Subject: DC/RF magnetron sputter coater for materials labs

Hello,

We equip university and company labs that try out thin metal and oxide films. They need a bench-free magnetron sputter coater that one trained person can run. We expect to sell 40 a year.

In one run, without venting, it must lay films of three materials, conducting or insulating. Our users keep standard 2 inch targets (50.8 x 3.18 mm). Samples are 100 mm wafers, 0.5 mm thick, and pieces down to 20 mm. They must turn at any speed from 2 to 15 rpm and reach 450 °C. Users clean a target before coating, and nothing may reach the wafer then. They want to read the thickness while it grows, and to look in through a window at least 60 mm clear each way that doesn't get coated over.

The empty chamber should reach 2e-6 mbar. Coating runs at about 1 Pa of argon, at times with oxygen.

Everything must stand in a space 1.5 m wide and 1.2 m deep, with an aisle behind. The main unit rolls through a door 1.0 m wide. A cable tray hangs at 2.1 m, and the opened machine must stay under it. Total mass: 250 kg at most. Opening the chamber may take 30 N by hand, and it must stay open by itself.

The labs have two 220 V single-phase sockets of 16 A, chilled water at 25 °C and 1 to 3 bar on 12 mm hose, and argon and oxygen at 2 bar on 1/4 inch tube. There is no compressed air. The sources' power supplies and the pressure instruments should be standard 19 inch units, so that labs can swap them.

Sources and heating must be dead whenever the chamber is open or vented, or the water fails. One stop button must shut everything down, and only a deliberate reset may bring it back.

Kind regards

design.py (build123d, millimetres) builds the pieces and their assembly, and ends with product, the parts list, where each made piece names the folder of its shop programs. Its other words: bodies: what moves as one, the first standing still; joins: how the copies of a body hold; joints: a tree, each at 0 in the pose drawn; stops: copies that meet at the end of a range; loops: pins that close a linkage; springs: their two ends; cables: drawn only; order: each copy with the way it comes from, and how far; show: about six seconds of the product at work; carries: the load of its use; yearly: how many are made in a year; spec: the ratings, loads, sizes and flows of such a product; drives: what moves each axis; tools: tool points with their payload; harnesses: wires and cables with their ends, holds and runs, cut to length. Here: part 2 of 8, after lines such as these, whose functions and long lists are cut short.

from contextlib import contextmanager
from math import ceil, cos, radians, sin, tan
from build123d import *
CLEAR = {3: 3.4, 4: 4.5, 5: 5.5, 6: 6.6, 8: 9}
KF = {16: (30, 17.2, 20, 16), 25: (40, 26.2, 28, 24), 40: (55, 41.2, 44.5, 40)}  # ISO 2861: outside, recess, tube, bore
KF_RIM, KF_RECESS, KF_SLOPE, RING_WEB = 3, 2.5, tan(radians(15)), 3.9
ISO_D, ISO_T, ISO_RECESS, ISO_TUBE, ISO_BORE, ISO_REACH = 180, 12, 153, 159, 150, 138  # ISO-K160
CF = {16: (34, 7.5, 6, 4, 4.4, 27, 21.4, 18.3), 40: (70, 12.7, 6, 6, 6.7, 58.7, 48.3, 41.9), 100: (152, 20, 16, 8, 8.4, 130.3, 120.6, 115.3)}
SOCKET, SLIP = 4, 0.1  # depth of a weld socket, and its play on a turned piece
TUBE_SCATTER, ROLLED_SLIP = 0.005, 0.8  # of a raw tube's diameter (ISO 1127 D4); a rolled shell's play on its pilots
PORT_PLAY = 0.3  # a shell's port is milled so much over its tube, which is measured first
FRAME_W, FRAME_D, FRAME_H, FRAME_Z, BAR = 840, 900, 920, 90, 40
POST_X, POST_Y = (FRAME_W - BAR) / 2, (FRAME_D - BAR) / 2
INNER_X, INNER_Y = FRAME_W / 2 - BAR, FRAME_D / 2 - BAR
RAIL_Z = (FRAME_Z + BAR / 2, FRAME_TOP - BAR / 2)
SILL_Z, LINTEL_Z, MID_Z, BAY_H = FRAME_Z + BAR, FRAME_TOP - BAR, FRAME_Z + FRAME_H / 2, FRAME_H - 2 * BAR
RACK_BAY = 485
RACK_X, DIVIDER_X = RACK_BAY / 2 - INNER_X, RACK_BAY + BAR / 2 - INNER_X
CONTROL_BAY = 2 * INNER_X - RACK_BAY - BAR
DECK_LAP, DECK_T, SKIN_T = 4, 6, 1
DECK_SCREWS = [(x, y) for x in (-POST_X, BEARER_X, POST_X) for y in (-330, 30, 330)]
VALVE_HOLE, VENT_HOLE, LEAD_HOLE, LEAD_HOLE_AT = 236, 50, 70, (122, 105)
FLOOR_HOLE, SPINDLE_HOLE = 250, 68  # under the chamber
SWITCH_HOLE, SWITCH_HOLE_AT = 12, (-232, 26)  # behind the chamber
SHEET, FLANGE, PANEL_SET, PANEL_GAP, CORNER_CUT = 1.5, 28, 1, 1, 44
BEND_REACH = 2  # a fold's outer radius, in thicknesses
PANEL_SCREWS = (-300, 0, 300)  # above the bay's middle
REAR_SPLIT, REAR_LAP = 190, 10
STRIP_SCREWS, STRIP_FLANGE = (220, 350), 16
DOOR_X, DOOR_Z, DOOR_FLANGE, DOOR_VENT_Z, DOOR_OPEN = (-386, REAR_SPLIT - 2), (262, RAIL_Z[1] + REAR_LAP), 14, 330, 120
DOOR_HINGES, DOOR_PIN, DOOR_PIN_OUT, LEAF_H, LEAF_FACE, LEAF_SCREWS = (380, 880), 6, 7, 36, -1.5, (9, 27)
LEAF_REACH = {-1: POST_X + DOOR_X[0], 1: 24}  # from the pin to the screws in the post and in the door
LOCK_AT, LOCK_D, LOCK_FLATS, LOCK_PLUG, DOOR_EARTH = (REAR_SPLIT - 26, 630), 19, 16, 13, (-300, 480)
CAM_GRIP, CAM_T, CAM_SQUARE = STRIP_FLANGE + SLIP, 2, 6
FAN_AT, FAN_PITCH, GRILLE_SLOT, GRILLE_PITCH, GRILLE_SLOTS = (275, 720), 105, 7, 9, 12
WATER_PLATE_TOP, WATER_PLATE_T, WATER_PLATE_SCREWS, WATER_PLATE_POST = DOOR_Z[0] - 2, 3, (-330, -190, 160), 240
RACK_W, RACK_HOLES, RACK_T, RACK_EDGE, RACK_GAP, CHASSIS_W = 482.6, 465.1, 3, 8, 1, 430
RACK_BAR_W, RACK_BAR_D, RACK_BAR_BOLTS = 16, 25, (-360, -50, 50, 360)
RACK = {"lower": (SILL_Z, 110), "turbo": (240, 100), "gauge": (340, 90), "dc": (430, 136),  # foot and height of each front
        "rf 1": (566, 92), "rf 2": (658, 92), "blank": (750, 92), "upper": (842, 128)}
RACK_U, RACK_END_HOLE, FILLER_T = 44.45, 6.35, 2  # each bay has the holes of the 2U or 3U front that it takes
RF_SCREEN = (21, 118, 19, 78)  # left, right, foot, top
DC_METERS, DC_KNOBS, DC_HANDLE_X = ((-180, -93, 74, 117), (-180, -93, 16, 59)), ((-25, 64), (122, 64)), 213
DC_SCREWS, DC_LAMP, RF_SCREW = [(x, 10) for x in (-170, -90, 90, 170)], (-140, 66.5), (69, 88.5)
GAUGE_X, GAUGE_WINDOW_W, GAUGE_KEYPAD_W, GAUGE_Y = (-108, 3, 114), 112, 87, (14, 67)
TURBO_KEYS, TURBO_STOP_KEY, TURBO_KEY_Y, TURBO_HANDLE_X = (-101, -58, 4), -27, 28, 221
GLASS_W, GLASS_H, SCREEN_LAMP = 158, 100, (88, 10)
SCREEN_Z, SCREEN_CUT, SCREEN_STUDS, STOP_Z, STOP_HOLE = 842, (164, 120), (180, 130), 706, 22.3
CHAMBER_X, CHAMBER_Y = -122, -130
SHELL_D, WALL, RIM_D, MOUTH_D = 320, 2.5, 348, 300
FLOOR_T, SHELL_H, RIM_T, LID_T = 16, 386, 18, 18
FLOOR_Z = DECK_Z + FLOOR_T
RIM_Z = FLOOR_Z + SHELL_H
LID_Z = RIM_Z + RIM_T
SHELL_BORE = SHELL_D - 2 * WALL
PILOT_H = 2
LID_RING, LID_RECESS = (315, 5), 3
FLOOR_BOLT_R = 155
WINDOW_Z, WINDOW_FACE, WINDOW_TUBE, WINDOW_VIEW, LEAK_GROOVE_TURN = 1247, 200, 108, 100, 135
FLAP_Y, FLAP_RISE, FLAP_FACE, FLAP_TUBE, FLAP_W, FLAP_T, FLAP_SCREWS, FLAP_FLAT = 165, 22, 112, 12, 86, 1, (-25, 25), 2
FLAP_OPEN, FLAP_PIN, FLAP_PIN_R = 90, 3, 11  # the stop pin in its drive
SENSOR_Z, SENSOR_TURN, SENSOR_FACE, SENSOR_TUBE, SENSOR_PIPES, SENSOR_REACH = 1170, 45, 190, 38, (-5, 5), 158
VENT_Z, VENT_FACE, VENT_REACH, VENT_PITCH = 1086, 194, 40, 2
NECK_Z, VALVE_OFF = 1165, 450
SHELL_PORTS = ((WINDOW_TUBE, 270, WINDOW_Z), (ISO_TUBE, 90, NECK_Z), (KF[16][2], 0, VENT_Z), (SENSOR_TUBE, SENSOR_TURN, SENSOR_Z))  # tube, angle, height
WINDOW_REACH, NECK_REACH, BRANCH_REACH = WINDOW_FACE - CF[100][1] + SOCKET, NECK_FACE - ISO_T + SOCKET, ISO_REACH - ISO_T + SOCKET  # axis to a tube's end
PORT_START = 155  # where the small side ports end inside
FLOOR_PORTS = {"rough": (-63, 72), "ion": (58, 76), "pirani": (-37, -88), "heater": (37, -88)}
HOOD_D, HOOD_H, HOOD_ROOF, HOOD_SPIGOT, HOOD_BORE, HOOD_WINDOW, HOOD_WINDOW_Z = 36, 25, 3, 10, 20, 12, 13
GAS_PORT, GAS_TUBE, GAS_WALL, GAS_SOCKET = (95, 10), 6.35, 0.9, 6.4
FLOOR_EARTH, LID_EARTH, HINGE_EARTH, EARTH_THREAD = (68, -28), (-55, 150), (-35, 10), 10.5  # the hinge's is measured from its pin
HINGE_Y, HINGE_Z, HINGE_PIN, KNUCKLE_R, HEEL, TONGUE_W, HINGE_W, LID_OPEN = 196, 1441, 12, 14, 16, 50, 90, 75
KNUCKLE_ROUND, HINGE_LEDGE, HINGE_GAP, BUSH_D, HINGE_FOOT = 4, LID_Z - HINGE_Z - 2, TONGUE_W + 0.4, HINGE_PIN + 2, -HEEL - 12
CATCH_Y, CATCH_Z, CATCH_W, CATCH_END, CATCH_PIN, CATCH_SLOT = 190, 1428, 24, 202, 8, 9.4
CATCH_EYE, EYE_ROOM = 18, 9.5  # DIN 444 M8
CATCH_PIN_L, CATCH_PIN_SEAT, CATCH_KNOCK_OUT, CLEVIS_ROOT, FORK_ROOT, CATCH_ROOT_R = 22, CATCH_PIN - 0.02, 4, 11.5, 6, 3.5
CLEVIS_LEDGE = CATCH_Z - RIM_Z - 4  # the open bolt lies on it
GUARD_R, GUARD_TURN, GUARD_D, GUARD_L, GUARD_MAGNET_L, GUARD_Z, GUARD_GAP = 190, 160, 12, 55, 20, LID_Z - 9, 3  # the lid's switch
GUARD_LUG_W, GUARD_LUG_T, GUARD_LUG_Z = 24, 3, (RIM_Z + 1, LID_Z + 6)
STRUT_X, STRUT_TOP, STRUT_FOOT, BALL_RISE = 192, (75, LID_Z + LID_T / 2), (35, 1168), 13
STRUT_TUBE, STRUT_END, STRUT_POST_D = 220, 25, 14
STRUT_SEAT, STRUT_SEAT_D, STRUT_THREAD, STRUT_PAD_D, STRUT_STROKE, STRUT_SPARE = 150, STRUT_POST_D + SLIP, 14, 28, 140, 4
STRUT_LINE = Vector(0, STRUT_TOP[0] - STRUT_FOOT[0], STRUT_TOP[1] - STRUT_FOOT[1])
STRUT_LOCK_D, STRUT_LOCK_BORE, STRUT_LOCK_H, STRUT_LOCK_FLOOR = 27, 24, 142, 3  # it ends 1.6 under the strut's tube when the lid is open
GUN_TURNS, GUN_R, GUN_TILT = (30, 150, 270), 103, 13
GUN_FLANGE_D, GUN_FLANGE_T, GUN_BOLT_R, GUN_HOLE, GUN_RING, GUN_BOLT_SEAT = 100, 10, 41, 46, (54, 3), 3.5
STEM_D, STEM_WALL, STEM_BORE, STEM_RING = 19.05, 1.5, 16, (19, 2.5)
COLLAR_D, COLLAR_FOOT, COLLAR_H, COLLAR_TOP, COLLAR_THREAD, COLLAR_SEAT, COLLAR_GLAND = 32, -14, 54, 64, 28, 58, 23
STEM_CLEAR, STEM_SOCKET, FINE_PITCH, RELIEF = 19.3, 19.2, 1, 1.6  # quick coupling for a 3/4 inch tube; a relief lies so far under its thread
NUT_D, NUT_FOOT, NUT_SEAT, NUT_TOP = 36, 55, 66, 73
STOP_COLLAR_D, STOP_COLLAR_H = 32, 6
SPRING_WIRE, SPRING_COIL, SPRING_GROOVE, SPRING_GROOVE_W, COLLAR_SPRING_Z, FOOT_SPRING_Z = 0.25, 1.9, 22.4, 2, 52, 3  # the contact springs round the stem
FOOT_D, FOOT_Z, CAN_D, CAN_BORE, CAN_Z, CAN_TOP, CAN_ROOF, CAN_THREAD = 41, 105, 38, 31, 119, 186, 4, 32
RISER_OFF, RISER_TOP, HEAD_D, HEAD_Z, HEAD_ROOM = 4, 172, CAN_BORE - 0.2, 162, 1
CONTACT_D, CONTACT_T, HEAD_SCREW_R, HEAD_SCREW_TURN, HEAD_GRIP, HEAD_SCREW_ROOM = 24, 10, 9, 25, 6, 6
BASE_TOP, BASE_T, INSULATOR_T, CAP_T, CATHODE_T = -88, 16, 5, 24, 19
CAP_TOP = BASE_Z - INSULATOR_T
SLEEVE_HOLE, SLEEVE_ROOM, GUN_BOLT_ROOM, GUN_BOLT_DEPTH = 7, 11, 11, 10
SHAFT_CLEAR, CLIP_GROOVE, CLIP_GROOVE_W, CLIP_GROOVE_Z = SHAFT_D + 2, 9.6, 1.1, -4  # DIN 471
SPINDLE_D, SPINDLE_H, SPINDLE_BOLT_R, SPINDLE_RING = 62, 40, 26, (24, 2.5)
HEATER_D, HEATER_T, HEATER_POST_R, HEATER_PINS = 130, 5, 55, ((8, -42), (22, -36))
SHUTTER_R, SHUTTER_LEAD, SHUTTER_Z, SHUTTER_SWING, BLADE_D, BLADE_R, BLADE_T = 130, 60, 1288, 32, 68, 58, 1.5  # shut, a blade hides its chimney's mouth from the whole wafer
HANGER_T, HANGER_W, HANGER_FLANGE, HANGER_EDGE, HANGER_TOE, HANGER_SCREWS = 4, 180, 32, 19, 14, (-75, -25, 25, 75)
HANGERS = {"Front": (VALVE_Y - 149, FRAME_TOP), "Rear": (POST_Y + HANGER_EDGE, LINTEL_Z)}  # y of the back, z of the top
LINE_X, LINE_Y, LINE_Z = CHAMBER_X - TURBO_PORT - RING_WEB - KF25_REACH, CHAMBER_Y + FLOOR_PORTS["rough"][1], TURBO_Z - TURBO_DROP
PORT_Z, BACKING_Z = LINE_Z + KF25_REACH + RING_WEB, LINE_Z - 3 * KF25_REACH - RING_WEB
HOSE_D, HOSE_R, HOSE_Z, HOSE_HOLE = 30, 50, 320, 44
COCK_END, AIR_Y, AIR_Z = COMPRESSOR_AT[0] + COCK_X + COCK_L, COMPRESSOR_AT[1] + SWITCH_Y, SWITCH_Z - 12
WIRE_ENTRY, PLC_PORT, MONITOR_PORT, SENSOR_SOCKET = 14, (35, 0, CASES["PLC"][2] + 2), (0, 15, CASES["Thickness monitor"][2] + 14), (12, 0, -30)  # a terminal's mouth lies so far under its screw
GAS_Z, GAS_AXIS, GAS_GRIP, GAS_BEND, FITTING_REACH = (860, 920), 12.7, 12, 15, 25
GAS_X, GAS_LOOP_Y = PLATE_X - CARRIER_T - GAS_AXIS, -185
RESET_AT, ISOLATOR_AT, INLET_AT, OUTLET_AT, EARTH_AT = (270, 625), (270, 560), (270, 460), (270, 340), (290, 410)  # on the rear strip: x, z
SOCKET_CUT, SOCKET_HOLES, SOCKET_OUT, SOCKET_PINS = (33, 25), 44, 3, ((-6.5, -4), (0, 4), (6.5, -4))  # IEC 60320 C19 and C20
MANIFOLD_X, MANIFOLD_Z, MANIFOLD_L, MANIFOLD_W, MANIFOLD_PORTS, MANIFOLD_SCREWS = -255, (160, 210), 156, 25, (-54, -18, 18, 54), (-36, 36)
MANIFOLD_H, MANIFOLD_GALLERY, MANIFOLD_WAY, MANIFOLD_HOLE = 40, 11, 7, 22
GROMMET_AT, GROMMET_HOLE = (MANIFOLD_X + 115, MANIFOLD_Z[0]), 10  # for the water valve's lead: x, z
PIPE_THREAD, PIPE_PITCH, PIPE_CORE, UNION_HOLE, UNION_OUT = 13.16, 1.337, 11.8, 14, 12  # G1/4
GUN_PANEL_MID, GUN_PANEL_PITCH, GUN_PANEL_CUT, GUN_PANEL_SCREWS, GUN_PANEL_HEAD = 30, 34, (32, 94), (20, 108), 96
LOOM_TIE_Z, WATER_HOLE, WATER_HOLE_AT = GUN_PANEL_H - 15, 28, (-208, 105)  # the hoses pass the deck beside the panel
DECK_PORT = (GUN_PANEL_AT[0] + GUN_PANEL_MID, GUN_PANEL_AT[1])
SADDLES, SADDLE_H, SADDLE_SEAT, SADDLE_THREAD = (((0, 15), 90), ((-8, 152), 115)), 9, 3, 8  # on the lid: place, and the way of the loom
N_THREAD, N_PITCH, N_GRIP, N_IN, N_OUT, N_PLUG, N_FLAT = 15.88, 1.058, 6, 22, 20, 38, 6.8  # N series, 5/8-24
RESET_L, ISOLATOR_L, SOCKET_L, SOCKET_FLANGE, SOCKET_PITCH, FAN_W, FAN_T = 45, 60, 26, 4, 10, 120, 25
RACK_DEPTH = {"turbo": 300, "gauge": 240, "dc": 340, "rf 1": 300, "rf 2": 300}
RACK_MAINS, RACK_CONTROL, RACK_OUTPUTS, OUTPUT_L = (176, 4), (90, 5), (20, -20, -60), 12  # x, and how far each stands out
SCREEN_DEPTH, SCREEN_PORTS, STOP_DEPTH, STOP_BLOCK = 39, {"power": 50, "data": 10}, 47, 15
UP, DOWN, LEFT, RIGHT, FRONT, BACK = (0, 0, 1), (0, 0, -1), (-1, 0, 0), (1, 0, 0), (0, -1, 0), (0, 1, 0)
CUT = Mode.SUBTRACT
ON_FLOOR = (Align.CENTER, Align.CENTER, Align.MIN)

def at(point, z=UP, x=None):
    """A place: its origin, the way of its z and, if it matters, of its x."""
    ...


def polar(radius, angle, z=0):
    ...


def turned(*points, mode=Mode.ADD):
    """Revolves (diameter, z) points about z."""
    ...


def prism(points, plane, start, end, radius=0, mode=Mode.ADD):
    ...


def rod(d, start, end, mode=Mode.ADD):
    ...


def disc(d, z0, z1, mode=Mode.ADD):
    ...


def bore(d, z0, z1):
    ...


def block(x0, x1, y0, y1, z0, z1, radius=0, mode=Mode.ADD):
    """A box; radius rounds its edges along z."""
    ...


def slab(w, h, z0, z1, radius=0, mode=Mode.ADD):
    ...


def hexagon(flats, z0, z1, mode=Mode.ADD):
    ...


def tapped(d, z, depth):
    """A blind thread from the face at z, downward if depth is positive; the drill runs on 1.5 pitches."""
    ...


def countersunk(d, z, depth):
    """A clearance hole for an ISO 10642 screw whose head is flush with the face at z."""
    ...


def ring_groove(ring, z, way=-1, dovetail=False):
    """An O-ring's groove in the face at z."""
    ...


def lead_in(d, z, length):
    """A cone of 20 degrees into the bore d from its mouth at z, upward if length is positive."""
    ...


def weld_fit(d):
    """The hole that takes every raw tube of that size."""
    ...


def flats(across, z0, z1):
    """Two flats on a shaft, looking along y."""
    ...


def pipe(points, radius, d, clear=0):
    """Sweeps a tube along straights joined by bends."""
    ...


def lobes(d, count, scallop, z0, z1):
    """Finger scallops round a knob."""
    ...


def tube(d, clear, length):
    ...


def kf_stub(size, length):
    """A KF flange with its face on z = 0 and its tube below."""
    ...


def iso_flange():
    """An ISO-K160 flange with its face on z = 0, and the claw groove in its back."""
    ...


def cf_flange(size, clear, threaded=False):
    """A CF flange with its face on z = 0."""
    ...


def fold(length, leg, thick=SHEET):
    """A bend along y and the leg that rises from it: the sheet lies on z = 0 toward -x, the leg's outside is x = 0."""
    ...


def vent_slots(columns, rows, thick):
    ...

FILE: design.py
def deck_openings(thick, screw):
    with Locations((CHAMBER_X, CHAMBER_Y)):
        bore(FLOOR_HOLE, 0, thick)
        with PolarLocations(SHUTTER_R, 3, GUN_TURNS[0] + SHUTTER_LEAD):
            bore(SPINDLE_HOLE, 0, thick)
        with PolarLocations(FLOOR_BOLT_R, 6):
            bore(CLEAR[8], 0, thick)
        with Locations((0, VALVE_OFF)):
            bore(VALVE_HOLE, 0, thick)
        with Locations((VENT_FACE + RING_WEB + VENT_REACH, 0)):
            bore(VENT_HOLE, 0, thick)
    with Locations(LEAD_HOLE_AT):
        bore(LEAD_HOLE, 0, thick)
    with Locations(WATER_HOLE_AT):
        bore(WATER_HOLE, 0, thick)
    with Locations(SWITCH_HOLE_AT):
        bore(SWITCH_HOLE, 0, thick)
    with Locations(*[(CHAMBER_X + x, HANGERS["Front"][0] + HANGER_EDGE) for x in HANGER_SCREWS]):
        bore(CLEAR[6], 0, thick)
    with Locations(DECK_PORT):  # under the gun panel
        slab(*GUN_PANEL_CUT, 0, thick, 6, CUT)
        with GridLocations(*GUN_PANEL_SCREWS, 2, 2):
            bore(screw, 0, thick)


def make_deck():
    with BuildPart() as deck:
        slab(FRAME_W + 2 * DECK_LAP, FRAME_D + 2 * DECK_LAP, 0, DECK_T, 3)
        deck_openings(DECK_T, 4)
        with GridLocations(2 * POST_X, 2 * POST_Y, 2, 2):
            countersunk(8, DECK_T, DECK_T)
        with Locations(*DECK_SCREWS):
            countersunk(6, DECK_T, DECK_T)
    return deck.part


def make_deck_skin():
    with BuildPart() as skin:
        slab(FRAME_W + DECK_LAP, FRAME_D + DECK_LAP, 0, SKIN_T, 2)
        deck_openings(SKIN_T, CLEAR[4])
    return skin.part


def make_cable_bush(hole, deep=DECK_T + SKIN_T):
    """It is pushed in from the cabinet's inside, and ends flush outside."""
    with BuildPart() as bush:
        turned((hole - 3, -1.5), (hole + 3, -1.5), (hole + 3, 0), (hole + 0.6, 0), (hole + 0.6, deep), (hole - 3, deep))
    return bush.part


def fold_edges(spots, length, leg):
    """Folds so much of a sheet's edge up, at each of these places on it; their x looks outward."""
    flange, reach = fold(length, leg), BEND_REACH * SHEET
    with Locations(*spots):
        block(-reach, 0, -length / 2, length / 2, 0, SHEET, mode=CUT)
        with GridLocations(0, length + SHEET, 1, 2):
            slab(2 * reach + SHEET, SHEET, 0, SHEET, mode=CUT)  # bend reliefs
        add(flange)


def tray(bay):
    """A panel that fills a bay: its face on z = 0, y up, four flanges folded inward and cut back for the corner brackets."""
    width, height = bay - 2 * PANEL_GAP, BAY_H - 2 * PANEL_GAP
    slab(width, height, 0, SHEET)
    for turn, half, length in ((0, width / 2, height), (90, height / 2, width)):
        fold_edges(around(Location(), half, 2, turn), length - 2 * CORNER_CUT, FLANGE)
    with Locations(*[(0, y, BAR / 2 - PANEL_SET) for y in PANEL_SCREWS]):
        rod(CLEAR[5], (-width / 2, 0, 0), (width / 2, 0, 0), CUT)


def make_panel_shim():
    return tube(15, 5.3, PANEL_GAP)


def make_right_panel():
    with BuildPart() as panel:
        tray(2 * INNER_Y)
    return panel.part


def make_left_panel():
    with BuildPart() as panel:
        tray(2 * INNER_Y)
        with Locations((LINE_Y, HOSE_Z - MID_Z)):
            bore(HOSE_HOLE, 0, SHEET)
        with Locations((AIR_Y, AIR_Z - MID_Z)):
            bore(UNION_HOLE + 0.2, 0, SHEET)
    return panel.part


def make_hose_grommet():
    with BuildPart() as grommet:
        turned((HOSE_D + 1, -2), (HOSE_HOLE + 6, -2), (HOSE_HOLE + 6, 0), (HOSE_HOLE, 0), (HOSE_HOLE, SHEET), (HOSE_HOLE + 6, SHEET),
               (HOSE_HOLE + 6, SHEET + 2), (HOSE_D + 1, SHEET + 2))
        block(0, HOSE_HOLE, -0.2, 0.2, -2, SHEET + 2, mode=CUT)  # it opens here to go round the hose
    return grommet.part


def make_control_panel():
    with BuildPart() as panel:
        tray(CONTROL_BAY)
        with Locations((0, SCREEN_Z - MID_Z)):
            slab(*SCREEN_CUT, 0, SHEET, mode=CUT)
            with GridLocations(*SCREEN_STUDS, 2, 2):
                bore(CLEAR[4], 0, SHEET)
        with Locations((0, STOP_Z - MID_Z)):
            bore(STOP_HOLE, 0, SHEET)
    return panel.part


def make_water_plate():
    """It closes the rear under the door, and keeps the water's joints low in the corner farthest from the electrics."""
    with BuildPart() as plate:
        block(-POST_X - REAR_LAP, REAR_SPLIT - 0.5, RAIL_Z[0] - REAR_LAP, WATER_PLATE_TOP, 0, WATER_PLATE_T, 3)
        with Locations((-POST_X, WATER_PLATE_POST), *[(x, RAIL_Z[0]) for x in WATER_PLATE_SCREWS], *[(MANIFOLD_X + x, z) for x in MANIFOLD_SCREWS for z in MANIFOLD_Z]):
            bore(CLEAR[5], 0, WATER_PLATE_T)
        with Locations(*[(MANIFOLD_X, z) for z in MANIFOLD_Z]):
            bore(MANIFOLD_HOLE, 0, WATER_PLATE_T)
        with Locations(GROMMET_AT):
            bore(GROMMET_HOLE, 0, WATER_PLATE_T)
    return plate.part


def make_rear_door():
    """Seen from inside: x as in the cabinet, y the height over the floor. It shuts on the post and the top rail, and its two free edges are folded."""
    (left, right), (foot, top) = DOOR_X, DOOR_Z
    with BuildPart() as door:
        block(left, right, foot, top, 0, SHEET, 3)
        fold_edges([Pos(right, (foot + LINTEL_Z) / 2)], LINTEL_Z - foot - 2 * REAR_LAP, DOOR_FLANGE)
        fold_edges([Pos((right - INNER_X) / 2, foot) * Rot(0, 0, -90)], right + INNER_X - 3 * REAR_LAP, DOOR_FLANGE)
        with Locations(DOOR_EARTH, *[(left + LEAF_REACH[1], z + rise) for z in DOOR_HINGES for rise in LEAF_SCREWS]):
            bore(CLEAR[5], 0, SHEET)
        with BuildSketch(), Locations(LOCK_AT):
            Circle(LOCK_D / 2 + 0.2)
            Rectangle(2 * LOCK_D, LOCK_FLATS + 0.4, mode=Mode.INTERSECT)
        extrude(amount=SHEET, mode=CUT)
        slots = vent_slots(6, 6, SHEET)
        with Locations((RACK_X, DOOR_VENT_Z)):
            add(slots, mode=CUT)
    return door.part


def leaf_screws(side):
    return [at((side * LEAF_REACH[side], LEAF_FACE, side * z), BACK, UP) for z in LEAF_SCREWS]


def hinge_leaf(side, back):
    """The pin is the z axis: the post's leaf (-1) lies under z = 0 toward -x, the door's (1) over it."""
    disc(10, 0, side * LEAF_H)
    block(0, side * (LEAF_REACH[side] + 9), back, LEAF_FACE, 0, side * LEAF_H)
    with Locations(*leaf_screws(side)):
        countersunk(5, 0, DOOR_PIN_OUT)


def make_post_leaf():
    with BuildPart() as leaf:
        hinge_leaf(-1, -DOOR_PIN_OUT)
        block(-1, 0, -DOOR_PIN_OUT, -5, -LEAF_H, 0, mode=CUT)  # clears the door's edge
        disc(DOOR_PIN, 0, LEAF_H - 10)
        with Locations(Rot(0, 0, DOOR_OPEN)):  # the open door's leaf lands on this finger
            block(0, 10, LEAF_FACE, LEAF_FACE + 5, -LEAF_H / 2, 0)
            block(5.5, 10, LEAF_FACE, LEAF_FACE + 5, 0, LEAF_H / 3)
    return leaf.part


def make_door_leaf():
    with BuildPart() as leaf:
        hinge_leaf(1, SHEET - DOOR_PIN_OUT)
        bore(DOOR_PIN + SLIP, 0, LEAF_H)
    return leaf.part


def make_lock_barrel():
    """Its head lies on the door, z = 0."""
    with BuildPart() as barrel:
        disc(LOCK_D, -STRIP_FLANGE, 0)
        flats(LOCK_FLATS, -STRIP_FLANGE, 0)
        disc(23, 0, 2.5)
        bore(LOCK_PLUG + SLIP, -STRIP_FLANGE, 0)
        bore(LOCK_PLUG + 2 + SLIP, 0, 2.5)
    return barrel.part


def make_lock_plug():
    with BuildPart() as plug:
        disc(LOCK_PLUG, -CAM_GRIP, 0)
        disc(LOCK_PLUG + 2, 0, 2.5)
        slab(CAM_SQUARE, CAM_SQUARE, SLIP - CAM_GRIP - CAM_T, -CAM_GRIP)
        slab(2, 7.5, -8, 2.5, mode=CUT)
        bore(4, -CAM_GRIP - CAM_T, 7 - CAM_GRIP)
    return plug.part


def make_lock_cam():
    """The key turns it behind the service strip's flange."""
    with BuildPart() as cam:
        block(-8, 35, -8, 8, 0, CAM_T, 5)
        slab(CAM_SQUARE + SLIP, CAM_SQUARE + SLIP, 0, CAM_T, mode=CUT)
    return cam.part


def make_lock_nut():
    return thin_nut(LOCK_D, 22)


def make_service_strip():
    """Seen from inside, like the door; its free edge is folded, and keeps the door's lock."""
    with BuildPart() as strip:
        block(REAR_SPLIT + 0.5, POST_X + REAR_LAP, RAIL_Z[0] - REAR_LAP, RAIL_Z[1] + REAR_LAP, 0, SHEET, 3)
        fold_edges([Pos(REAR_SPLIT + 0.5, MID_Z) * Rot(0, 0, 180)], BAY_H - 2 * REAR_LAP, STRIP_FLANGE)
        with Locations((POST_X, MID_Z), EARTH_AT, *[(x, z) for x in STRIP_SCREWS for z in RAIL_Z]):
            bore(CLEAR[5], 0, SHEET)
        with Locations(FAN_AT):
            for k in range(GRILLE_SLOTS):
                y = (k - (GRILLE_SLOTS - 1) / 2) * GRILLE_PITCH
                half = round(((FAN_W / 2 - 2) ** 2 - y ** 2) ** 0.5)
                block(-half, half, y - GRILLE_SLOT / 2, y + GRILLE_SLOT / 2, 0, SHEET, 3, CUT)
            with GridLocations(FAN_PITCH, FAN_PITCH, 2, 2):
                bore(CLEAR[4], 0, SHEET)
        with Locations(ISOLATOR_AT, RESET_AT):
            bore(STOP_HOLE, 0, SHEET)
        with Locations(INLET_AT, OUTLET_AT):
            slab(*SOCKET_CUT, 0, SHEET, 2, CUT)
            with GridLocations(SOCKET_HOLES, 0, 2, 1):
                bore(CLEAR[3], 0, SHEET)
        with Locations(*[(GAS_X, z) for z in GAS_Z]):
            bore(UNION_HOLE + 0.2, 0, SHEET)
    return strip.part


def rack_rows(front):
    """Heights of a front's screws over its foot."""
    high = RACK[front][1]
    edge = RACK_EDGE if front in ("lower", "upper") else high % RACK_U / 2 + RACK_END_HOLE
    return edge, high - edge


def rack_screw(front):
    return 3 if front in ("lower", "upper") else 5


def rack_bar():
    """Its back on the post is x = 0, its front y = 0, its middle z = 0."""
    with BuildPart() as bar:
        block(0, RACK_BAR_W, 0, RACK_BAR_D, 1 - BAY_H / 2, BAY_H / 2 - 1)
        for front, (foot, _) in RACK.items():
            with Locations(*[at(((RACK_BAY - RACK_HOLES) / 2, 0, foot + y - MID_Z), FRONT) for y in rack_rows(front)]):
                tapped(rack_screw(front), 0, 10)
        with Locations(*[at((0, BAR / 2 - RACK_T, z), RIGHT) for z in RACK_BAR_BOLTS]):
            bore(CLEAR[5], 0, RACK_BAR_W)
            bore(10, RACK_BAR_W - 6, RACK_BAR_W)
    return bar.part


def make_left_rack_bar():
    return rack_bar()


def make_right_rack_bar():
    with BuildPart() as bar:
        add(rack_bar())
        mirror(about=Plane.YZ, mode=Mode.REPLACE)
    return bar.part


def rack_front(front, thick=RACK_T):
    """A rack panel: its back on z = -RACK_T, its foot at y = 0."""
    block(-RACK_W / 2, RACK_W / 2, RACK_GAP / 2, RACK[front][1] - RACK_GAP / 2, -RACK_T, thick - RACK_T, 1)
    with Locations(*[(side * RACK_HOLES / 2, y) for side in (-1, 1) for y in rack_rows(front)]):
        bore(CLEAR[rack_screw(front)], -RACK_T, 0)


def rack_case(front, *outputs):
    """A rack unit's panel and chassis, with mains inlet, control socket, round output sockets and fan at the back."""
    high, back = RACK[front][1], -RACK_T - RACK_DEPTH[front]
    rack_front(front)
    block(-CHASSIS_W / 2, CHASSIS_W / 2, 3, high - 3, back, -RACK_T)
    with Locations((0, high / 2, back)):
        for (x, out), w, h in ((RACK_MAINS, 32, 24), (RACK_CONTROL, 31, 13)):
            block(x - w / 2, x + w / 2, -h / 2, h / 2, -out, 0, 2)
        for x, d in zip(RACK_OUTPUTS, outputs):
            rod(d, (x, 0, 0), (x, 0, -OUTPUT_L))
        rod(70, (-150, 0, 0), (-150, 0, -3))


def make_lower_filler():
    with BuildPart() as panel:
        rack_front("lower", FILLER_T)
    return panel.part


def make_upper_filler():
    with BuildPart() as panel:
        rack_front("upper", FILLER_T)
    return panel.part


def make_rack_blank():
    with BuildPart() as panel:
        rack_front("blank")
    return panel.part


def bezel(x0, x1, y0, y1):
    block(x0, x1, y0, y1, 0, 1.2, 6)
    block(x0 + 2, x1 - 2, y0 + 2, y1 - 2, 0, 1.2, 4, CUT)


def front_screw():
    """The slotted head of an M3 screw in a bought unit's front."""
    disc(5.5, 0, 1.8)
    slab(5.5, 0.8, 1.2, 1.8, mode=CUT)


def make_rf_supply():
    with BuildPart() as supply:
        rack_case("rf 1", N_THREAD)
        block(*RF_SCREEN, -2, 0, mode=CUT)
        rod(9, (175, 28, 0), (175, 28, 3))
        block(168, 182, 47, 51, 0, 1)
    return supply.part


def make_rf_bezel():
    with BuildPart() as trim:
        for x0, x1 in ((-196, -7), (1, 137), (143, 205)):
            bezel(x0, x1, 3, 89)
        block(-190, 199, 87.5, 90, 0, 1.2)
        with Locations(RF_SCREW):
            front_screw()
    return trim.part


def make_rf_screen():
    with BuildPart() as screen:
        block(*RF_SCREEN, -2, 0.5)
    return screen.part


def make_dc_supply():
    with BuildPart() as supply:
        rack_case("dc", N_THREAD)
        for side in (-1, 1):
            x = side * DC_HANDLE_X
            pipe([(x, 22, 0), (x, 22, 27), (x, 112, 27), (x, 112, 0)], 14, 9)
            with Locations((x, 22), (x, 112)):  # the handle's ferrules
                disc(14, 0, 3)
        with Locations(*DC_SCREWS):
            front_screw()
        with Locations(DC_LAMP):
            disc(4, 0, 1.5)
        with Locations(*DC_KNOBS):
            disc(42, 0, 4)
            Cone(20, 18, 22, align=ON_FLOOR)
    return supply.part


def make_dc_meter():
    x0, x1, y0, y1 = DC_METERS[0]
    with BuildPart() as meter:
        slab(x1 - x0, y1 - y0, 0, 4, 2)
        block(-33, 25, -13, 13, 2, 4, mode=CUT)
        with Locations((33, 0)), GridLocations(0, 9, 1, 3):
            slab(6, 6, 4, 5)
    return meter.part


def make_dc_readout():
    with BuildPart() as readout:
        block(-33, 25, -13, 13, 2, 3.5)
    return readout.part


def make_gauge_controller():
    with BuildPart() as controller:
        rack_case("gauge", 12, 12, 12)
        with Locations((190, 32), (176, 19), (205, 22)):
            disc(8, 0, 3)
        with Locations((GAUGE_X[1], GAUGE_Y[0] + 12)), GridLocations(20, 0, 4, 1):
            slab(11, 13, 0, 1.2, 2)  # keys
        with Locations((GAUGE_X[1], GAUGE_Y[1] - 16)), GridLocations(14, 12, 5, 2):
            disc(4.5, 0, 1.2)  # lamps
    return controller.part


def gauge_bezel(width):
    with BuildPart() as trim:
        bezel(-width / 2, width / 2, *GAUGE_Y)
    return trim.part


def make_gauge_bezel():
    return gauge_bezel(GAUGE_WINDOW_W)


def make_keypad_bezel():
    return gauge_bezel(GAUGE_KEYPAD_W)


def make_gauge_readout():
    with BuildPart() as readout:
        slab(58, 14, 0, 0.8)
    return readout.part


def make_turbo_controller():
    with BuildPart() as controller:
        rack_case("turbo", 23)
        with Locations(*[(x, TURBO_KEY_Y) for x in TURBO_KEYS]):
            slab(21, 19, 0, 6, 1)
    return controller.part


def make_turbo_fascia():
    wave = [(-3, 38), (0, 47), (-2, 56), (2, 65), (0, 75), (3, 86)]
    vent = Solid.extrude(Face(Wire.make_polygon([(x + side * 1.5, y) for side in (1, -1) for x, y in wave[::side]])), (0, 0, 3))
    with BuildPart() as fascia:
        block(-215, 215, 9, 97, 0, 3, 2)
        block(-211, -150, 12, 92, 3, 6, 3)  # meter frame
        for x0 in (-205, -178):
            block(x0, x0 + 22, 19, 76, 3, 6, mode=CUT)
        block(-68, 12, 48, 86, 3, 3.6, 2)
        with Locations(*[(x, TURBO_KEY_Y) for x in (*TURBO_KEYS, TURBO_STOP_KEY)]):
            slab(21, 19, 0, 3, 1, CUT)
        with Locations((90, 0)), GridLocations(12, 0, 6, 1):  # vents
            block(-1.5, 1.5, 16, 32, 0, 3, mode=CUT)
            add(vent, mode=CUT)
        with Locations((198, 52)), GridLocations(10, 10, 2, 8):  # lamp windows
            slab(6, 4, 0, 3, mode=CUT)
    return fascia.part


def make_turbo_meter():
    with BuildPart() as meter:
        block(0, 22, 19, 76, 3, 5)
    return meter.part


def make_turbo_stop_key():
    with BuildPart() as key:
        slab(21, 19, 0, 6, 1)
    return key.part


def make_turbo_handle():
    with BuildPart() as handle:
        pipe([(0, 17, 0), (0, 17, 28), (0, 85, 28), (0, 85, 0)], 12, 9)
    return handle.part


def screen_port(use):
    return at((SCREEN_PORTS[use], 1 - SCREEN_CUT[1] / 2, 12 - SCREEN_DEPTH), FRONT)


def make_touch_panel():
    w, h = SCREEN_CUT
    with BuildPart() as panel:
        slab(196, 146, 0, 6, 3)
        chamfer(panel.edges().group_by(Axis.Z)[-1], 1)
        slab(GLASS_W + 2, GLASS_H + 2, 4, 6, mode=CUT)
        with Locations(SCREEN_LAMP):
            bore(3, 5, 6)
        slab(w - 0.4, h - 0.4, -4, 0)
        slab(w - 6, h - 6, -SCREEN_DEPTH, 0)
        with Locations(*map(screen_port, SCREEN_PORTS)):  # sockets
            slab(16, 15, -3, 0)
        with GridLocations(*SCREEN_STUDS, 2, 2):
            disc(4, -10, 0)
    return panel.part


def make_touch_glass():
    with BuildPart() as glass:
        slab(GLASS_W, GLASS_H, 4, 5.4)
    return glass.part


def make_stop_button():
    with BuildPart() as body:
        turned((0, -14), (22, -14), (22, 0), (43, 0), (43, 3), (36, 12), (16.1, 12), (16.1, 1), (0, 1))
        slab(STOP_BLOCK, STOP_BLOCK, -STOP_DEPTH, -14)  # contact blocks
    return body.part


def make_stop_head():
    with BuildPart() as head:
        turned((0, 6), (16, 6), (16, 18), (40, 18), (40, 31), (20, 33), (19, 32), (0, 32))
        fillet(head.edges().filter_by(GeomType.CIRCLE).group_by(SortBy.RADIUS)[-1], 3)
    return head.part


def make_panel_ring():
    return tube(29, 22, 6)


# ======== Chamber

def spindle_spots():
    """The stage's spindle, then the shutters'."""
    return [Location(), *[Rot(0, 0, turn + SHUTTER_LEAD) * Pos(SHUTTER_R, 0) for turn in GUN_TURNS]]


def make_chamber_floor():
    with BuildPart() as floor:
        disc(RIM_D, 0, FLOOR_T)
        chamfer(floor.edges().sort_by(Axis.Z)[-1], 1.5)
        disc(SHELL_BORE - ROLLED_SLIP, FLOOR_T, FLOOR_T + PILOT_H)  # weld lip
        bore(SHELL_BORE - 2 * WALL, FLOOR_T, FLOOR_T + PILOT_H)
        with PolarLocations(FLOOR_BOLT_R, 6):
            tapped(8, 0, -10)
        with Locations(*spindle_spots()):
            bore(SHAFT_CLEAR, 0, FLOOR_T)
            with PolarLocations(SPINDLE_BOLT_R, 4):
                tapped(5, 0, -9)
        with PolarLocations(HEATER_POST_R, 3, 90):
            tapped(6, FLOOR_T, 9)
        with Locations(*FLOOR_PORTS.values()):
            bore(KF[25][2] + SLIP, 0, FLOOR_T - SOCKET)
            bore(KF[25][3], 0, FLOOR_T)
        with Locations(GAS_PORT):
            bore(GAS_SOCKET, 0, FLOOR_T)
        with Locations(FLOOR_EARTH):
            tapped(5, 0, -EARTH_THREAD)
    return floor.part


def make_chamber_shell():
    with BuildPart() as shell:
        add(tube(SHELL_D, SHELL_BORE, SHELL_H))
        for d, turn, z in SHELL_PORTS:
            rod(d + PORT_PLAY, (0, 0, z - FLOOR_Z), polar(SHELL_D, turn, z - FLOOR_Z), CUT)
    return shell.part


def make_chamber_rim():
    with BuildPart() as rim:
        turned((MOUTH_D, -PILOT_H), (SHELL_BORE - ROLLED_SLIP, -PILOT_H), (SHELL_BORE - ROLLED_SLIP, 0), (RIM_D - 2, 0), (RIM_D, 1), (RIM_D, RIM_T - 1.5),
               (RIM_D - 3, RIM_T), (MOUTH_D + 2, RIM_T), (MOUTH_D, RIM_T - 1))
        ring_groove(LID_RING, RIM_T, dovetail=True)
    return rim.part


def coped_tube(d, reach, saddle):
    """A port tube from z = 0 down to the inside of a cylinder whose axis runs along y, reach below."""
    with BuildPart() as port:
        disc(d, -reach, 0)
        bore(d - 2 * WALL, -reach, 0)
        rod(saddle, (0, -d, -reach), (0, d, -reach), CUT)
    return port.part


def make_window_tube():
    with BuildPart() as port:
        add(coped_tube(WINDOW_TUBE, WINDOW_REACH, SHELL_BORE))
        rod(FLAP_TUBE + SLIP, (0, FLAP_RISE, FLAP_Y - WINDOW_REACH), (-WINDOW_TUBE, FLAP_RISE, FLAP_Y - WINDOW_REACH), CUT)
    return port.part


def cf_weld_flange(size, neck, clear, threaded=False):
    with BuildPart() as flange:
        cf_flange(size, clear, threaded)
        bore(weld_fit(neck), -CF[size][1], SOCKET - CF[size][1])
    return flange.part


def make_window_flange():
    return cf_weld_flange(100, WINDOW_TUBE, WINDOW_TUBE - 2 * WALL)


def make_viewport():
    with BuildPart() as port:
        cf_flange(100, WINDOW_VIEW - 2, threaded=True)
        chamfer(port.faces().sort_by(Axis.Z)[0].edges().sort_by(SortBy.LENGTH)[-2:], 1.5)
        bore(WINDOW_VIEW + 2, -12, -6)
        with PolarLocations(0, 2, LEAK_GROOVE_TURN):  # leak-test grooves
            block(CF[100][6] / 2 - 0.5, CF[100][0] / 2, -1.5, 1.5, -1, 0, mode=CUT)
    return port.part


def make_viewport_glass():
    with BuildPart() as glass:
        disc(WINDOW_VIEW + 2, -12, -6)
    return glass.part


def make_flap_tube():
    return tube(FLAP_TUBE, FLAP_TUBE - 3, FLAP_FACE - CF[16][1] + SOCKET - FLAP_W / 2 - 1.5)


def make_flap_flange():
    return cf_weld_flange(16, FLAP_TUBE, FLAP_TUBE - 3)


def make_flap_drive():
    with BuildPart() as drive:
        cf_flange(16, 6.1, threaded=True)
        turned((6.1, -7.5), (22, -7.5), (22, -21), (32, -21), (33, -22), (33, -27), (6.1, -27))
        with BuildSketch(Plane.XY.offset(-27)) as track:  # its ends stop the knob's pin
            SlotArc(Edge.make_circle(FLAP_PIN_R, start_angle=0, end_angle=FLAP_OPEN), FLAP_PIN + 0.1)
        extrude(track.sketch, 3, dir=UP, mode=CUT)
    return drive.part


def make_flap_knob():
    with BuildPart() as knob:
        disc(29, -75, -27)
        chamfer(knob.edges().filter_by(GeomType.CIRCLE), 1.5)
        disc(6, -27, FLAP_FACE + FLAP_W / 2 - 8)
        rod(FLAP_PIN, (FLAP_PIN_R, 0, -27), (FLAP_PIN_R, 0, -24.5))
        block(-3, 3, -FLAP_FLAT, -3, FLAP_FACE - FLAP_W / 2 - 1, FLAP_FACE + FLAP_W / 2, mode=CUT)
        for x in FLAP_SCREWS:
            rod(3, (0, -3, FLAP_FACE + x), (0, 3, FLAP_FACE + x), CUT)
    return knob.part


def make_window_flap():
    """The origin lies on the window's axis."""
    with BuildPart() as flap:
        disc(WINDOW_VIEW - 4, 0, FLAP_T)
        block(-FLAP_W / 2, FLAP_W / 2, -WINDOW_VIEW, FLAP_RISE + 4.5, 0, FLAP_T, mode=Mode.INTERSECT)
        with Locations(*[(x, FLAP_RISE) for x in FLAP_SCREWS]):
            bore(CLEAR[3], 0, FLAP_T)
    return flap.part


def make_window_baffle():
    with BuildPart() as baffle:
        disc(WINDOW_TUBE - 2 * WALL, 0, 1)
        block(-WINDOW_VIEW, WINDOW_VIEW, -WINDOW_VIEW, FLAP_RISE + 2, 0, 1, mode=CUT)
    return baffle.part


def make_neck_tube():
    return coped_tube(ISO_TUBE, NECK_REACH, SHELL_BORE)


def make_neck_flange():
    with BuildPart() as flange:
        iso_flange()
        bore(weld_fit(ISO_TUBE), -ISO_T, SOCKET - ISO_T)
    return flange.part


def make_sensor_tube():
    return tube(SENSOR_TUBE, SENSOR_TUBE - 3, SENSOR_FACE - CF[40][1] + SOCKET - PORT_START)


def make_sensor_flange():
    return cf_weld_flange(40, SENSOR_TUBE, SENSOR_TUBE - 3, threaded=True)


def make_thickness_sensor():
    head = SENSOR_FACE - 112
    with BuildPart() as sensor:
        cf_flange(40, 0)
        for y in SENSOR_PIPES:
            rod(4.76, (0, y, -SENSOR_REACH - 10), (0, y, head))
        rod(28, (0, -8, head), (0, 8, head))  # crystal holder
        rod(8, (0, 6, head), (0, 8, head), CUT)
        rod(10, (*SENSOR_SOCKET[:2], -CF[40][1]), SENSOR_SOCKET)  # BNC socket
    return sensor.part


def make_sensor_pipe_cap():
    with BuildPart() as cap:
        turned((4.76, 0), (7, 0), (8.8, 3), (8.8, 31), (7, 33), (0, 33), (0, 10), (4.76, 10))
    return cap.part


def make_vent_port():
    return kf_stub(16, VENT_FACE - PORT_START)


def make_floor_port():
    return kf_stub(25, FLOOR_Z - SOCKET - PORT_Z)


def make_port_hood():
    """It stands in a floor port, and keeps flakes and sputtered metal out of it."""
    spigot, neck, eaves = KF[25][3] - 0.2, KF[25][2], HOOD_H - HOOD_ROOF
    with BuildPart() as hood:
        turned((0, -HOOD_SPIGOT), (spigot - 2, -HOOD_SPIGOT), (spigot, 1 - HOOD_SPIGOT), (spigot, 0), (neck, 0), (neck, eaves), (HOOD_D, eaves), (HOOD_D, HOOD_H), (0, HOOD_H))
        bore(HOOD_BORE, -HOOD_SPIGOT, eaves)
        with PolarLocations(0, 4):
            rod(HOOD_WINDOW, (5, 0, HOOD_WINDOW_Z), (neck, 0, HOOD_WINDOW_Z), CUT)
    return hood.part


def make_gas_inlet():
    return tube(GAS_TUBE, GAS_TUBE - 2 * GAS_WALL, FLOOR_Z + 20 - GAS_Z[0] - FITTING_REACH + GAS_GRIP)


def make_vent_valve():
    """Its inlet face is z = 0, its side port looks to +x."""
    port = kf_stub(16, 26)
    with BuildPart() as valve:
        turned((0, 17), (34, 17), (40, 20), (40, 60), (62, 60), (66, 62), (66, 80), (62, 82), (28, 82), (28, 94), (0, 94))
        with Locations(at((0, 0, 0), DOWN), at((VENT_REACH, 0, VENT_REACH), RIGHT)):
            add(port)
            bore(KF[16][3], -VENT_REACH, -3)
        bore(28, 26, 58)
        bore(10, 58, 94)
    return valve.part

def make_vent_knob():
    with BuildPart() as knob:
        turned((0, 26), (24, 26), (24, 31), (10, 31), (10, 96), (34, 96), (58, 103), (58, 118), (50, 123), (0, 123))
        lobes(58, 8, 14, 96, 123)
    return knob.part


def make_lid():
    with BuildPart() as lid:
        disc(RIM_D, 0, LID_T)
        chamfer(lid.edges().filter_by(GeomType.CIRCLE), 1.5)
        turned((0, 0), (MOUTH_D, 0), (MOUTH_D - 2 * LID_RECESS, LID_RECESS), (0, LID_RECESS), mode=CUT)
        with PolarLocations(GUN_R, 3, GUN_TURNS[0]):
            bore(GUN_HOLE, 0, LID_T)
            with PolarLocations(GUN_BOLT_R, 6, 30):
                tapped(6, LID_T, GUN_BOLT_DEPTH)
        with Locations(at((STRUT_SEAT, STRUT_TOP[0], LID_T / 2), RIGHT)):
            bore(STRUT_SEAT_D, 0, RIM_D / 2 - STRUT_SEAT)
        with Locations(LID_EARTH):
            tapped(5, LID_T, EARTH_THREAD)
        with Locations(*[spot for spot, _ in SADDLES]):
            tapped(4, LID_T, SADDLE_THREAD)
    return lid.part


def make_hinge_block():
    """The origin lies on the pin."""
    with BuildPart() as hinge:
        block(-HINGE_W / 2, HINGE_W / 2, -30, KNUCKLE_R + 8, HINGE_FOOT, HINGE_LEDGE)
        block(-HINGE_W / 2, HINGE_W / 2, -KNUCKLE_R, KNUCKLE_R, HINGE_LEDGE, KNUCKLE_R)
        fillet(hinge.edges().filter_by(Axis.X).group_by(Axis.Z)[-1], KNUCKLE_ROUND)
        block(-HINGE_GAP / 2, HINGE_GAP / 2, -30, 30, -HEEL, KNUCKLE_R, mode=CUT)
        rod(RIM_D, (0, -HINGE_Y, HINGE_FOOT), (0, -HINGE_Y, 0), CUT)
        rod(HINGE_PIN, (-HINGE_W / 2, 0, 0), (HINGE_W / 2, 0, 0), CUT)
        rod(5, ((HINGE_W + TONGUE_W) / 4, 0, 0), ((HINGE_W + TONGUE_W) / 4, 0, KNUCKLE_R), CUT)
        with Locations(HINGE_EARTH):
            tapped(5, HINGE_FOOT, -EARTH_THREAD)
    return hinge.part


def make_hinge_tongue():
    """The origin lies on the pin; the heel lands on the block's floor when the lid is open."""
    heel = polar(HEEL, LID_OPEN - 90)
    toe, low = heel.X + (KNUCKLE_R - heel.Y) / tan(radians(LID_OPEN)), LID_Z - HINGE_Z
    with BuildPart() as tongue:
        prism([(-30, low), (-13, low), (-6, -13), (6, -13), (heel.X, heel.Y), (toe, KNUCKLE_R), (-30, KNUCKLE_R)], Plane.YZ, -TONGUE_W / 2, TONGUE_W / 2)
        fillet(tongue.edges().filter_by(Axis.X).sort_by_distance((0, -13, low))[0], 9)
        rod(RIM_D, (0, -HINGE_Y, -KNUCKLE_R), (0, -HINGE_Y, KNUCKLE_R), CUT)
        rod(BUSH_D, (-TONGUE_W / 2, 0, 0), (TONGUE_W / 2, 0, 0), CUT)
    return tongue.part


def make_hinge_bush():
    return tube(BUSH_D, HINGE_PIN + 0.1, 15)


def make_switch_lug():
    """The origin lies on the switch's axis, the rim toward -x."""
    with BuildPart() as lug:
        block(-GUARD_LUG_W, GUARD_LUG_W / 2, -GUARD_LUG_W / 2, GUARD_LUG_W / 2, 0, GUARD_LUG_T, 5)
        rod(RIM_D, (-GUARD_R, 0, 0), (-GUARD_R, 0, GUARD_LUG_T), CUT)
        bore(GUARD_D + 0.3, 0, GUARD_LUG_T)
    return lug.part


def make_lid_switch():
    return tube(GUARD_D, 0, GUARD_L)


def make_lid_magnet():
    return tube(GUARD_D, 0, GUARD_MAGNET_L)


def make_switch_nut():
    return thin_nut(GUARD_D, 17)


def catch_lug(high, slot, root):
    """A slotted lug on the rim: the bolt stands at the origin, the rim lies toward +y."""
    block(-CATCH_W / 2, CATCH_W / 2, CATCH_Y - CATCH_END, CATCH_Y - RIM_D / 2 + 1, 0, high)
    rod(RIM_D, (0, CATCH_Y, 0), (0, CATCH_Y, high), CUT)
    block(-slot / 2, slot / 2, -20, root, 0, high, CATCH_ROOT_R, CUT)


def make_catch_clevis():
    with BuildPart() as clevis:
        catch_lug(RIM_T - 0.5, CATCH_SLOT, CLEVIS_ROOT)
        block(-CATCH_W / 2, CATCH_W / 2, CATCH_Y - CATCH_END, 0, 0, CLEVIS_LEDGE)
        block(-CATCH_SLOT / 2, CATCH_SLOT / 2, -EYE_ROOM, 5, 0, CLEVIS_LEDGE, 2, CUT)
        with Locations(at((CATCH_W / 2, 0, CATCH_Z - RIM_Z), RIGHT)):
            bore(CATCH_PIN_SEAT, -CATCH_PIN_L, 0)
            bore(CATCH_PIN - 0.2, -CATCH_PIN_L - 0.8, 0)
            bore(CATCH_KNOCK_OUT, -CATCH_W, 0)
    return clevis.part


def make_catch_fork():
    with BuildPart() as fork:
        catch_lug(LID_T, CATCH_SLOT, FORK_ROOT)
    return fork.part


def make_swing_bolt():
    with BuildPart() as bolt:
        rod(CATCH_EYE, (-4.5, 0, 0), (4.5, 0, 0))
        disc(8, 5, 45)
        rod(CATCH_PIN + 0.04, (-4.5, 0, 0), (4.5, 0, 0), CUT)
    return bolt.part


def make_catch_knob():
    with BuildPart() as knob:
        turned((0, 0), (20, 0), (20, 9), (44, 12), (44, 26), (42, 27), (0, 27))
        hexagon(40, 0, 27, Mode.INTERSECT)
        tapped(8, 0, -20)
    return knob.part


def make_lid_strut_post():
    length = STRUT_X - BALL_RISE - STRUT_SEAT
    with BuildPart() as post:
        disc(STRUT_POST_D, 0, length)
        tapped(8, length, STRUT_THREAD)
    return post.part


def make_shell_strut_post():
    """Its pad fits the shell, and spreads the gas spring's 11 N m over the thin wall."""
    length = STRUT_X - BALL_RISE - SHELL_D / 2
    with BuildPart() as post:
        turned((0, -8), (STRUT_PAD_D, -8), (STRUT_PAD_D, 1), (16, 3), (16, length), (0, length))
        rod(SHELL_D, *[(-STRUT_FOOT[0], side * STRUT_PAD_D, -SHELL_D / 2) for side in (-1, 1)], CUT)
        tapped(8, length, STRUT_THREAD)
    return post.part


def make_strut_stud():
    """The ball is at the origin, the thread points to -x."""
    with BuildPart() as stud:
        Sphere(5)
        rod(6, (0, 0, 0), (-BALL_RISE, 0, 0))
        with Locations(at((-BALL_RISE, 0, 0), RIGHT)):
            hexagon(12, 0, 3)
            disc(8, -12, 0)
    return stud.part


def ball_socket(way):
    disc(13, 0, way * STRUT_END)
    Sphere(9.5)
    Sphere(5.05, mode=CUT)
    rod(8, (0, 0, 0), (-10, 0, 0), CUT)


def make_strut_socket():
    with BuildPart() as socket:
        ball_socket(-1)
        turned((0, 6 - STRUT_END), (16, 6 - STRUT_END), (21, -STRUT_END), (0, -STRUT_END))
    return socket.part


def make_strut_tube():
    with BuildPart() as barrel:
        disc(22, -STRUT_END - STRUT_TUBE, -STRUT_END)
        bore(10.1, -STRUT_END - STRUT_TUBE, -STRUT_END - 5)
        bore(19, -STRUT_END - 18 - STRUT_STROKE, -STRUT_END - 8)
    return barrel.part


def make_strut_rod():
    piston = STRUT_LINE.length - STRUT_END - 8 - STRUT_SPARE
    with BuildPart() as plunger:
        ball_socket(1)
        disc(10, STRUT_END, piston)
        disc(14, STRUT_END + STRUT_LOCK_FLOOR, STRUT_END + STRUT_LOCK_FLOOR + 2)  # a sprung ring keeps the locking tube down
        disc(18.9, piston - 10, piston)
    return plunger.part


def make_strut_lock():
    """With the lid open, its edge tips under the end of the strut's tube, pushed by the sprung ring on the rod."""
    floor, top = STRUT_END + STRUT_LOCK_FLOOR, STRUT_END + STRUT_LOCK_H
    with BuildPart() as lock:
        disc(STRUT_LOCK_D, STRUT_END, top)
        bore(STRUT_LOCK_BORE, floor, top)
        bore(10.1, STRUT_END, floor)
    return lock.part


# ======== Guns

def make_gun_flange():
    with BuildPart() as flange:
        disc(GUN_FLANGE_D, 0, GUN_FLANGE_T)
        chamfer(flange.edges().sort_by(Axis.Z)[-1], 1)
        ring_groove(GUN_RING, 0, 1)
        with PolarLocations(GUN_BOLT_R, 6, 30):
            bore(CLEAR[6], 0, GUN_FLANGE_T)
            bore(GUN_BOLT_ROOM, GUN_BOLT_SEAT, GUN_FLANGE_T)
        with Locations(Pos(0, 0, GUN_FLANGE_T) * Rot(0, GUN_TILT, 0)):
            bore(COLLAR_D + SLIP, -20, 10)
    return flange.part


def spring_groove(z):
    bore(SPRING_GROOVE, z - SPRING_GROOVE_W / 2, z + SPRING_GROOVE_W / 2)


def make_contact_spring():
    """A length of canted coils, laid round its groove; the stem squeezes it."""
    middle = (SPRING_GROOVE - SPRING_COIL) / 2
    with BuildPart() as spring:
        with BuildSketch(Plane.XZ), Locations((middle, 0)):
            Circle(SPRING_COIL / 2)
            Circle(SPRING_COIL / 2 - SPRING_WIRE, mode=CUT)
        revolve(axis=Axis.Z, revolution_arc=350)
    return spring.part


def make_gun_collar():
    neck = COLLAR_THREAD - RELIEF
    with BuildPart() as collar:
        turned((STEM_CLEAR, COLLAR_FOOT), (COLLAR_D, COLLAR_FOOT), (COLLAR_D, COLLAR_H), (neck, COLLAR_H), (neck, COLLAR_H + 2), (COLLAR_THREAD, COLLAR_H + 2),
               (COLLAR_THREAD, COLLAR_TOP - 0.7), (COLLAR_THREAD - 1.4, COLLAR_TOP), (STEM_CLEAR, COLLAR_TOP))
        bore(COLLAR_GLAND, COLLAR_SEAT, COLLAR_TOP)
        lead_in(COLLAR_GLAND, COLLAR_TOP, -1.5)
        lead_in(STEM_CLEAR, COLLAR_FOOT, 2)
        spring_groove(COLLAR_SPRING_Z)
    return collar.part


def make_gun_ferrule():
    return tube(COLLAR_GLAND - 0.1, STEM_CLEAR, NUT_SEAT - COLLAR_SEAT - 3)


def make_gun_nut():
    high, seat = NUT_TOP - NUT_FOOT, NUT_SEAT - NUT_FOOT
    with BuildPart() as nut:
        disc(NUT_D, 0, high)
        chamfer(nut.edges().filter_by(GeomType.CIRCLE), 1.5)
        slab(NUT_D, NUT_D - 2, 0, high, mode=Mode.INTERSECT)  # spanner flats
        bore(STEM_CLEAR, 0, high)
        bore(COLLAR_THREAD, 0, seat)
        bore(COLLAR_THREAD + 0.4, seat - 2, seat)
        rod(4, (0, 0, (seat + high) / 2), (-NUT_D, 0, (seat + high) / 2), CUT)
    return nut.part


def make_stop_collar():
    """Clamped on the stem, it carries the gun on the nut while that is slack."""
    screw, middle = (STEM_D + STOP_COLLAR_D) / 4, STOP_COLLAR_H / 2
    with BuildPart() as collar:
        add(tube(STOP_COLLAR_D, STEM_D, STOP_COLLAR_H))
        chamfer(collar.edges().filter_by(GeomType.CIRCLE).group_by(SortBy.RADIUS)[-1], 0.5)
        block(0, STOP_COLLAR_D, -0.6, 0.6, 0, STOP_COLLAR_H, mode=CUT)
        with Locations(at((screw, 4, middle), BACK)):  # its screw
            bore(5, 0, 10)
            disc(2.5, -6, 0)
            disc(4.5, 0, 2.5)
            hexagon(2, 1, 2.5, CUT)
    return collar.part


def make_gun_stem():
    return tube(STEM_D, STEM_D - 2 * STEM_WALL, CAN_Z - BASE_TOP + SOCKET)


def make_stem_liner():
    return tube(15.5, 12.5, HEAD_Z - CONTACT_T - 2 - CAP_TOP)


def make_gun_foot():
    high = CAN_Z - FOOT_Z
    with BuildPart() as foot:
        turned((STEM_SOCKET, 0), (FOOT_D - 3, 0), (FOOT_D, 1.5), (FOOT_D, high - 1), (FOOT_D - 2, high), (CAN_THREAD - RELIEF, high), (CAN_THREAD - RELIEF, high + 2),
               (CAN_THREAD, high + 2), (CAN_THREAD, high + 7.3), (CAN_THREAD - 1.4, high + 8), (STEM_BORE, high + 8), (STEM_BORE, high), (STEM_SOCKET, high))
        spring_groove(FOOT_SPRING_Z)
        rod(4, (0, 0, high / 2), (-FOOT_D, 0, high / 2), CUT)
    return foot.part
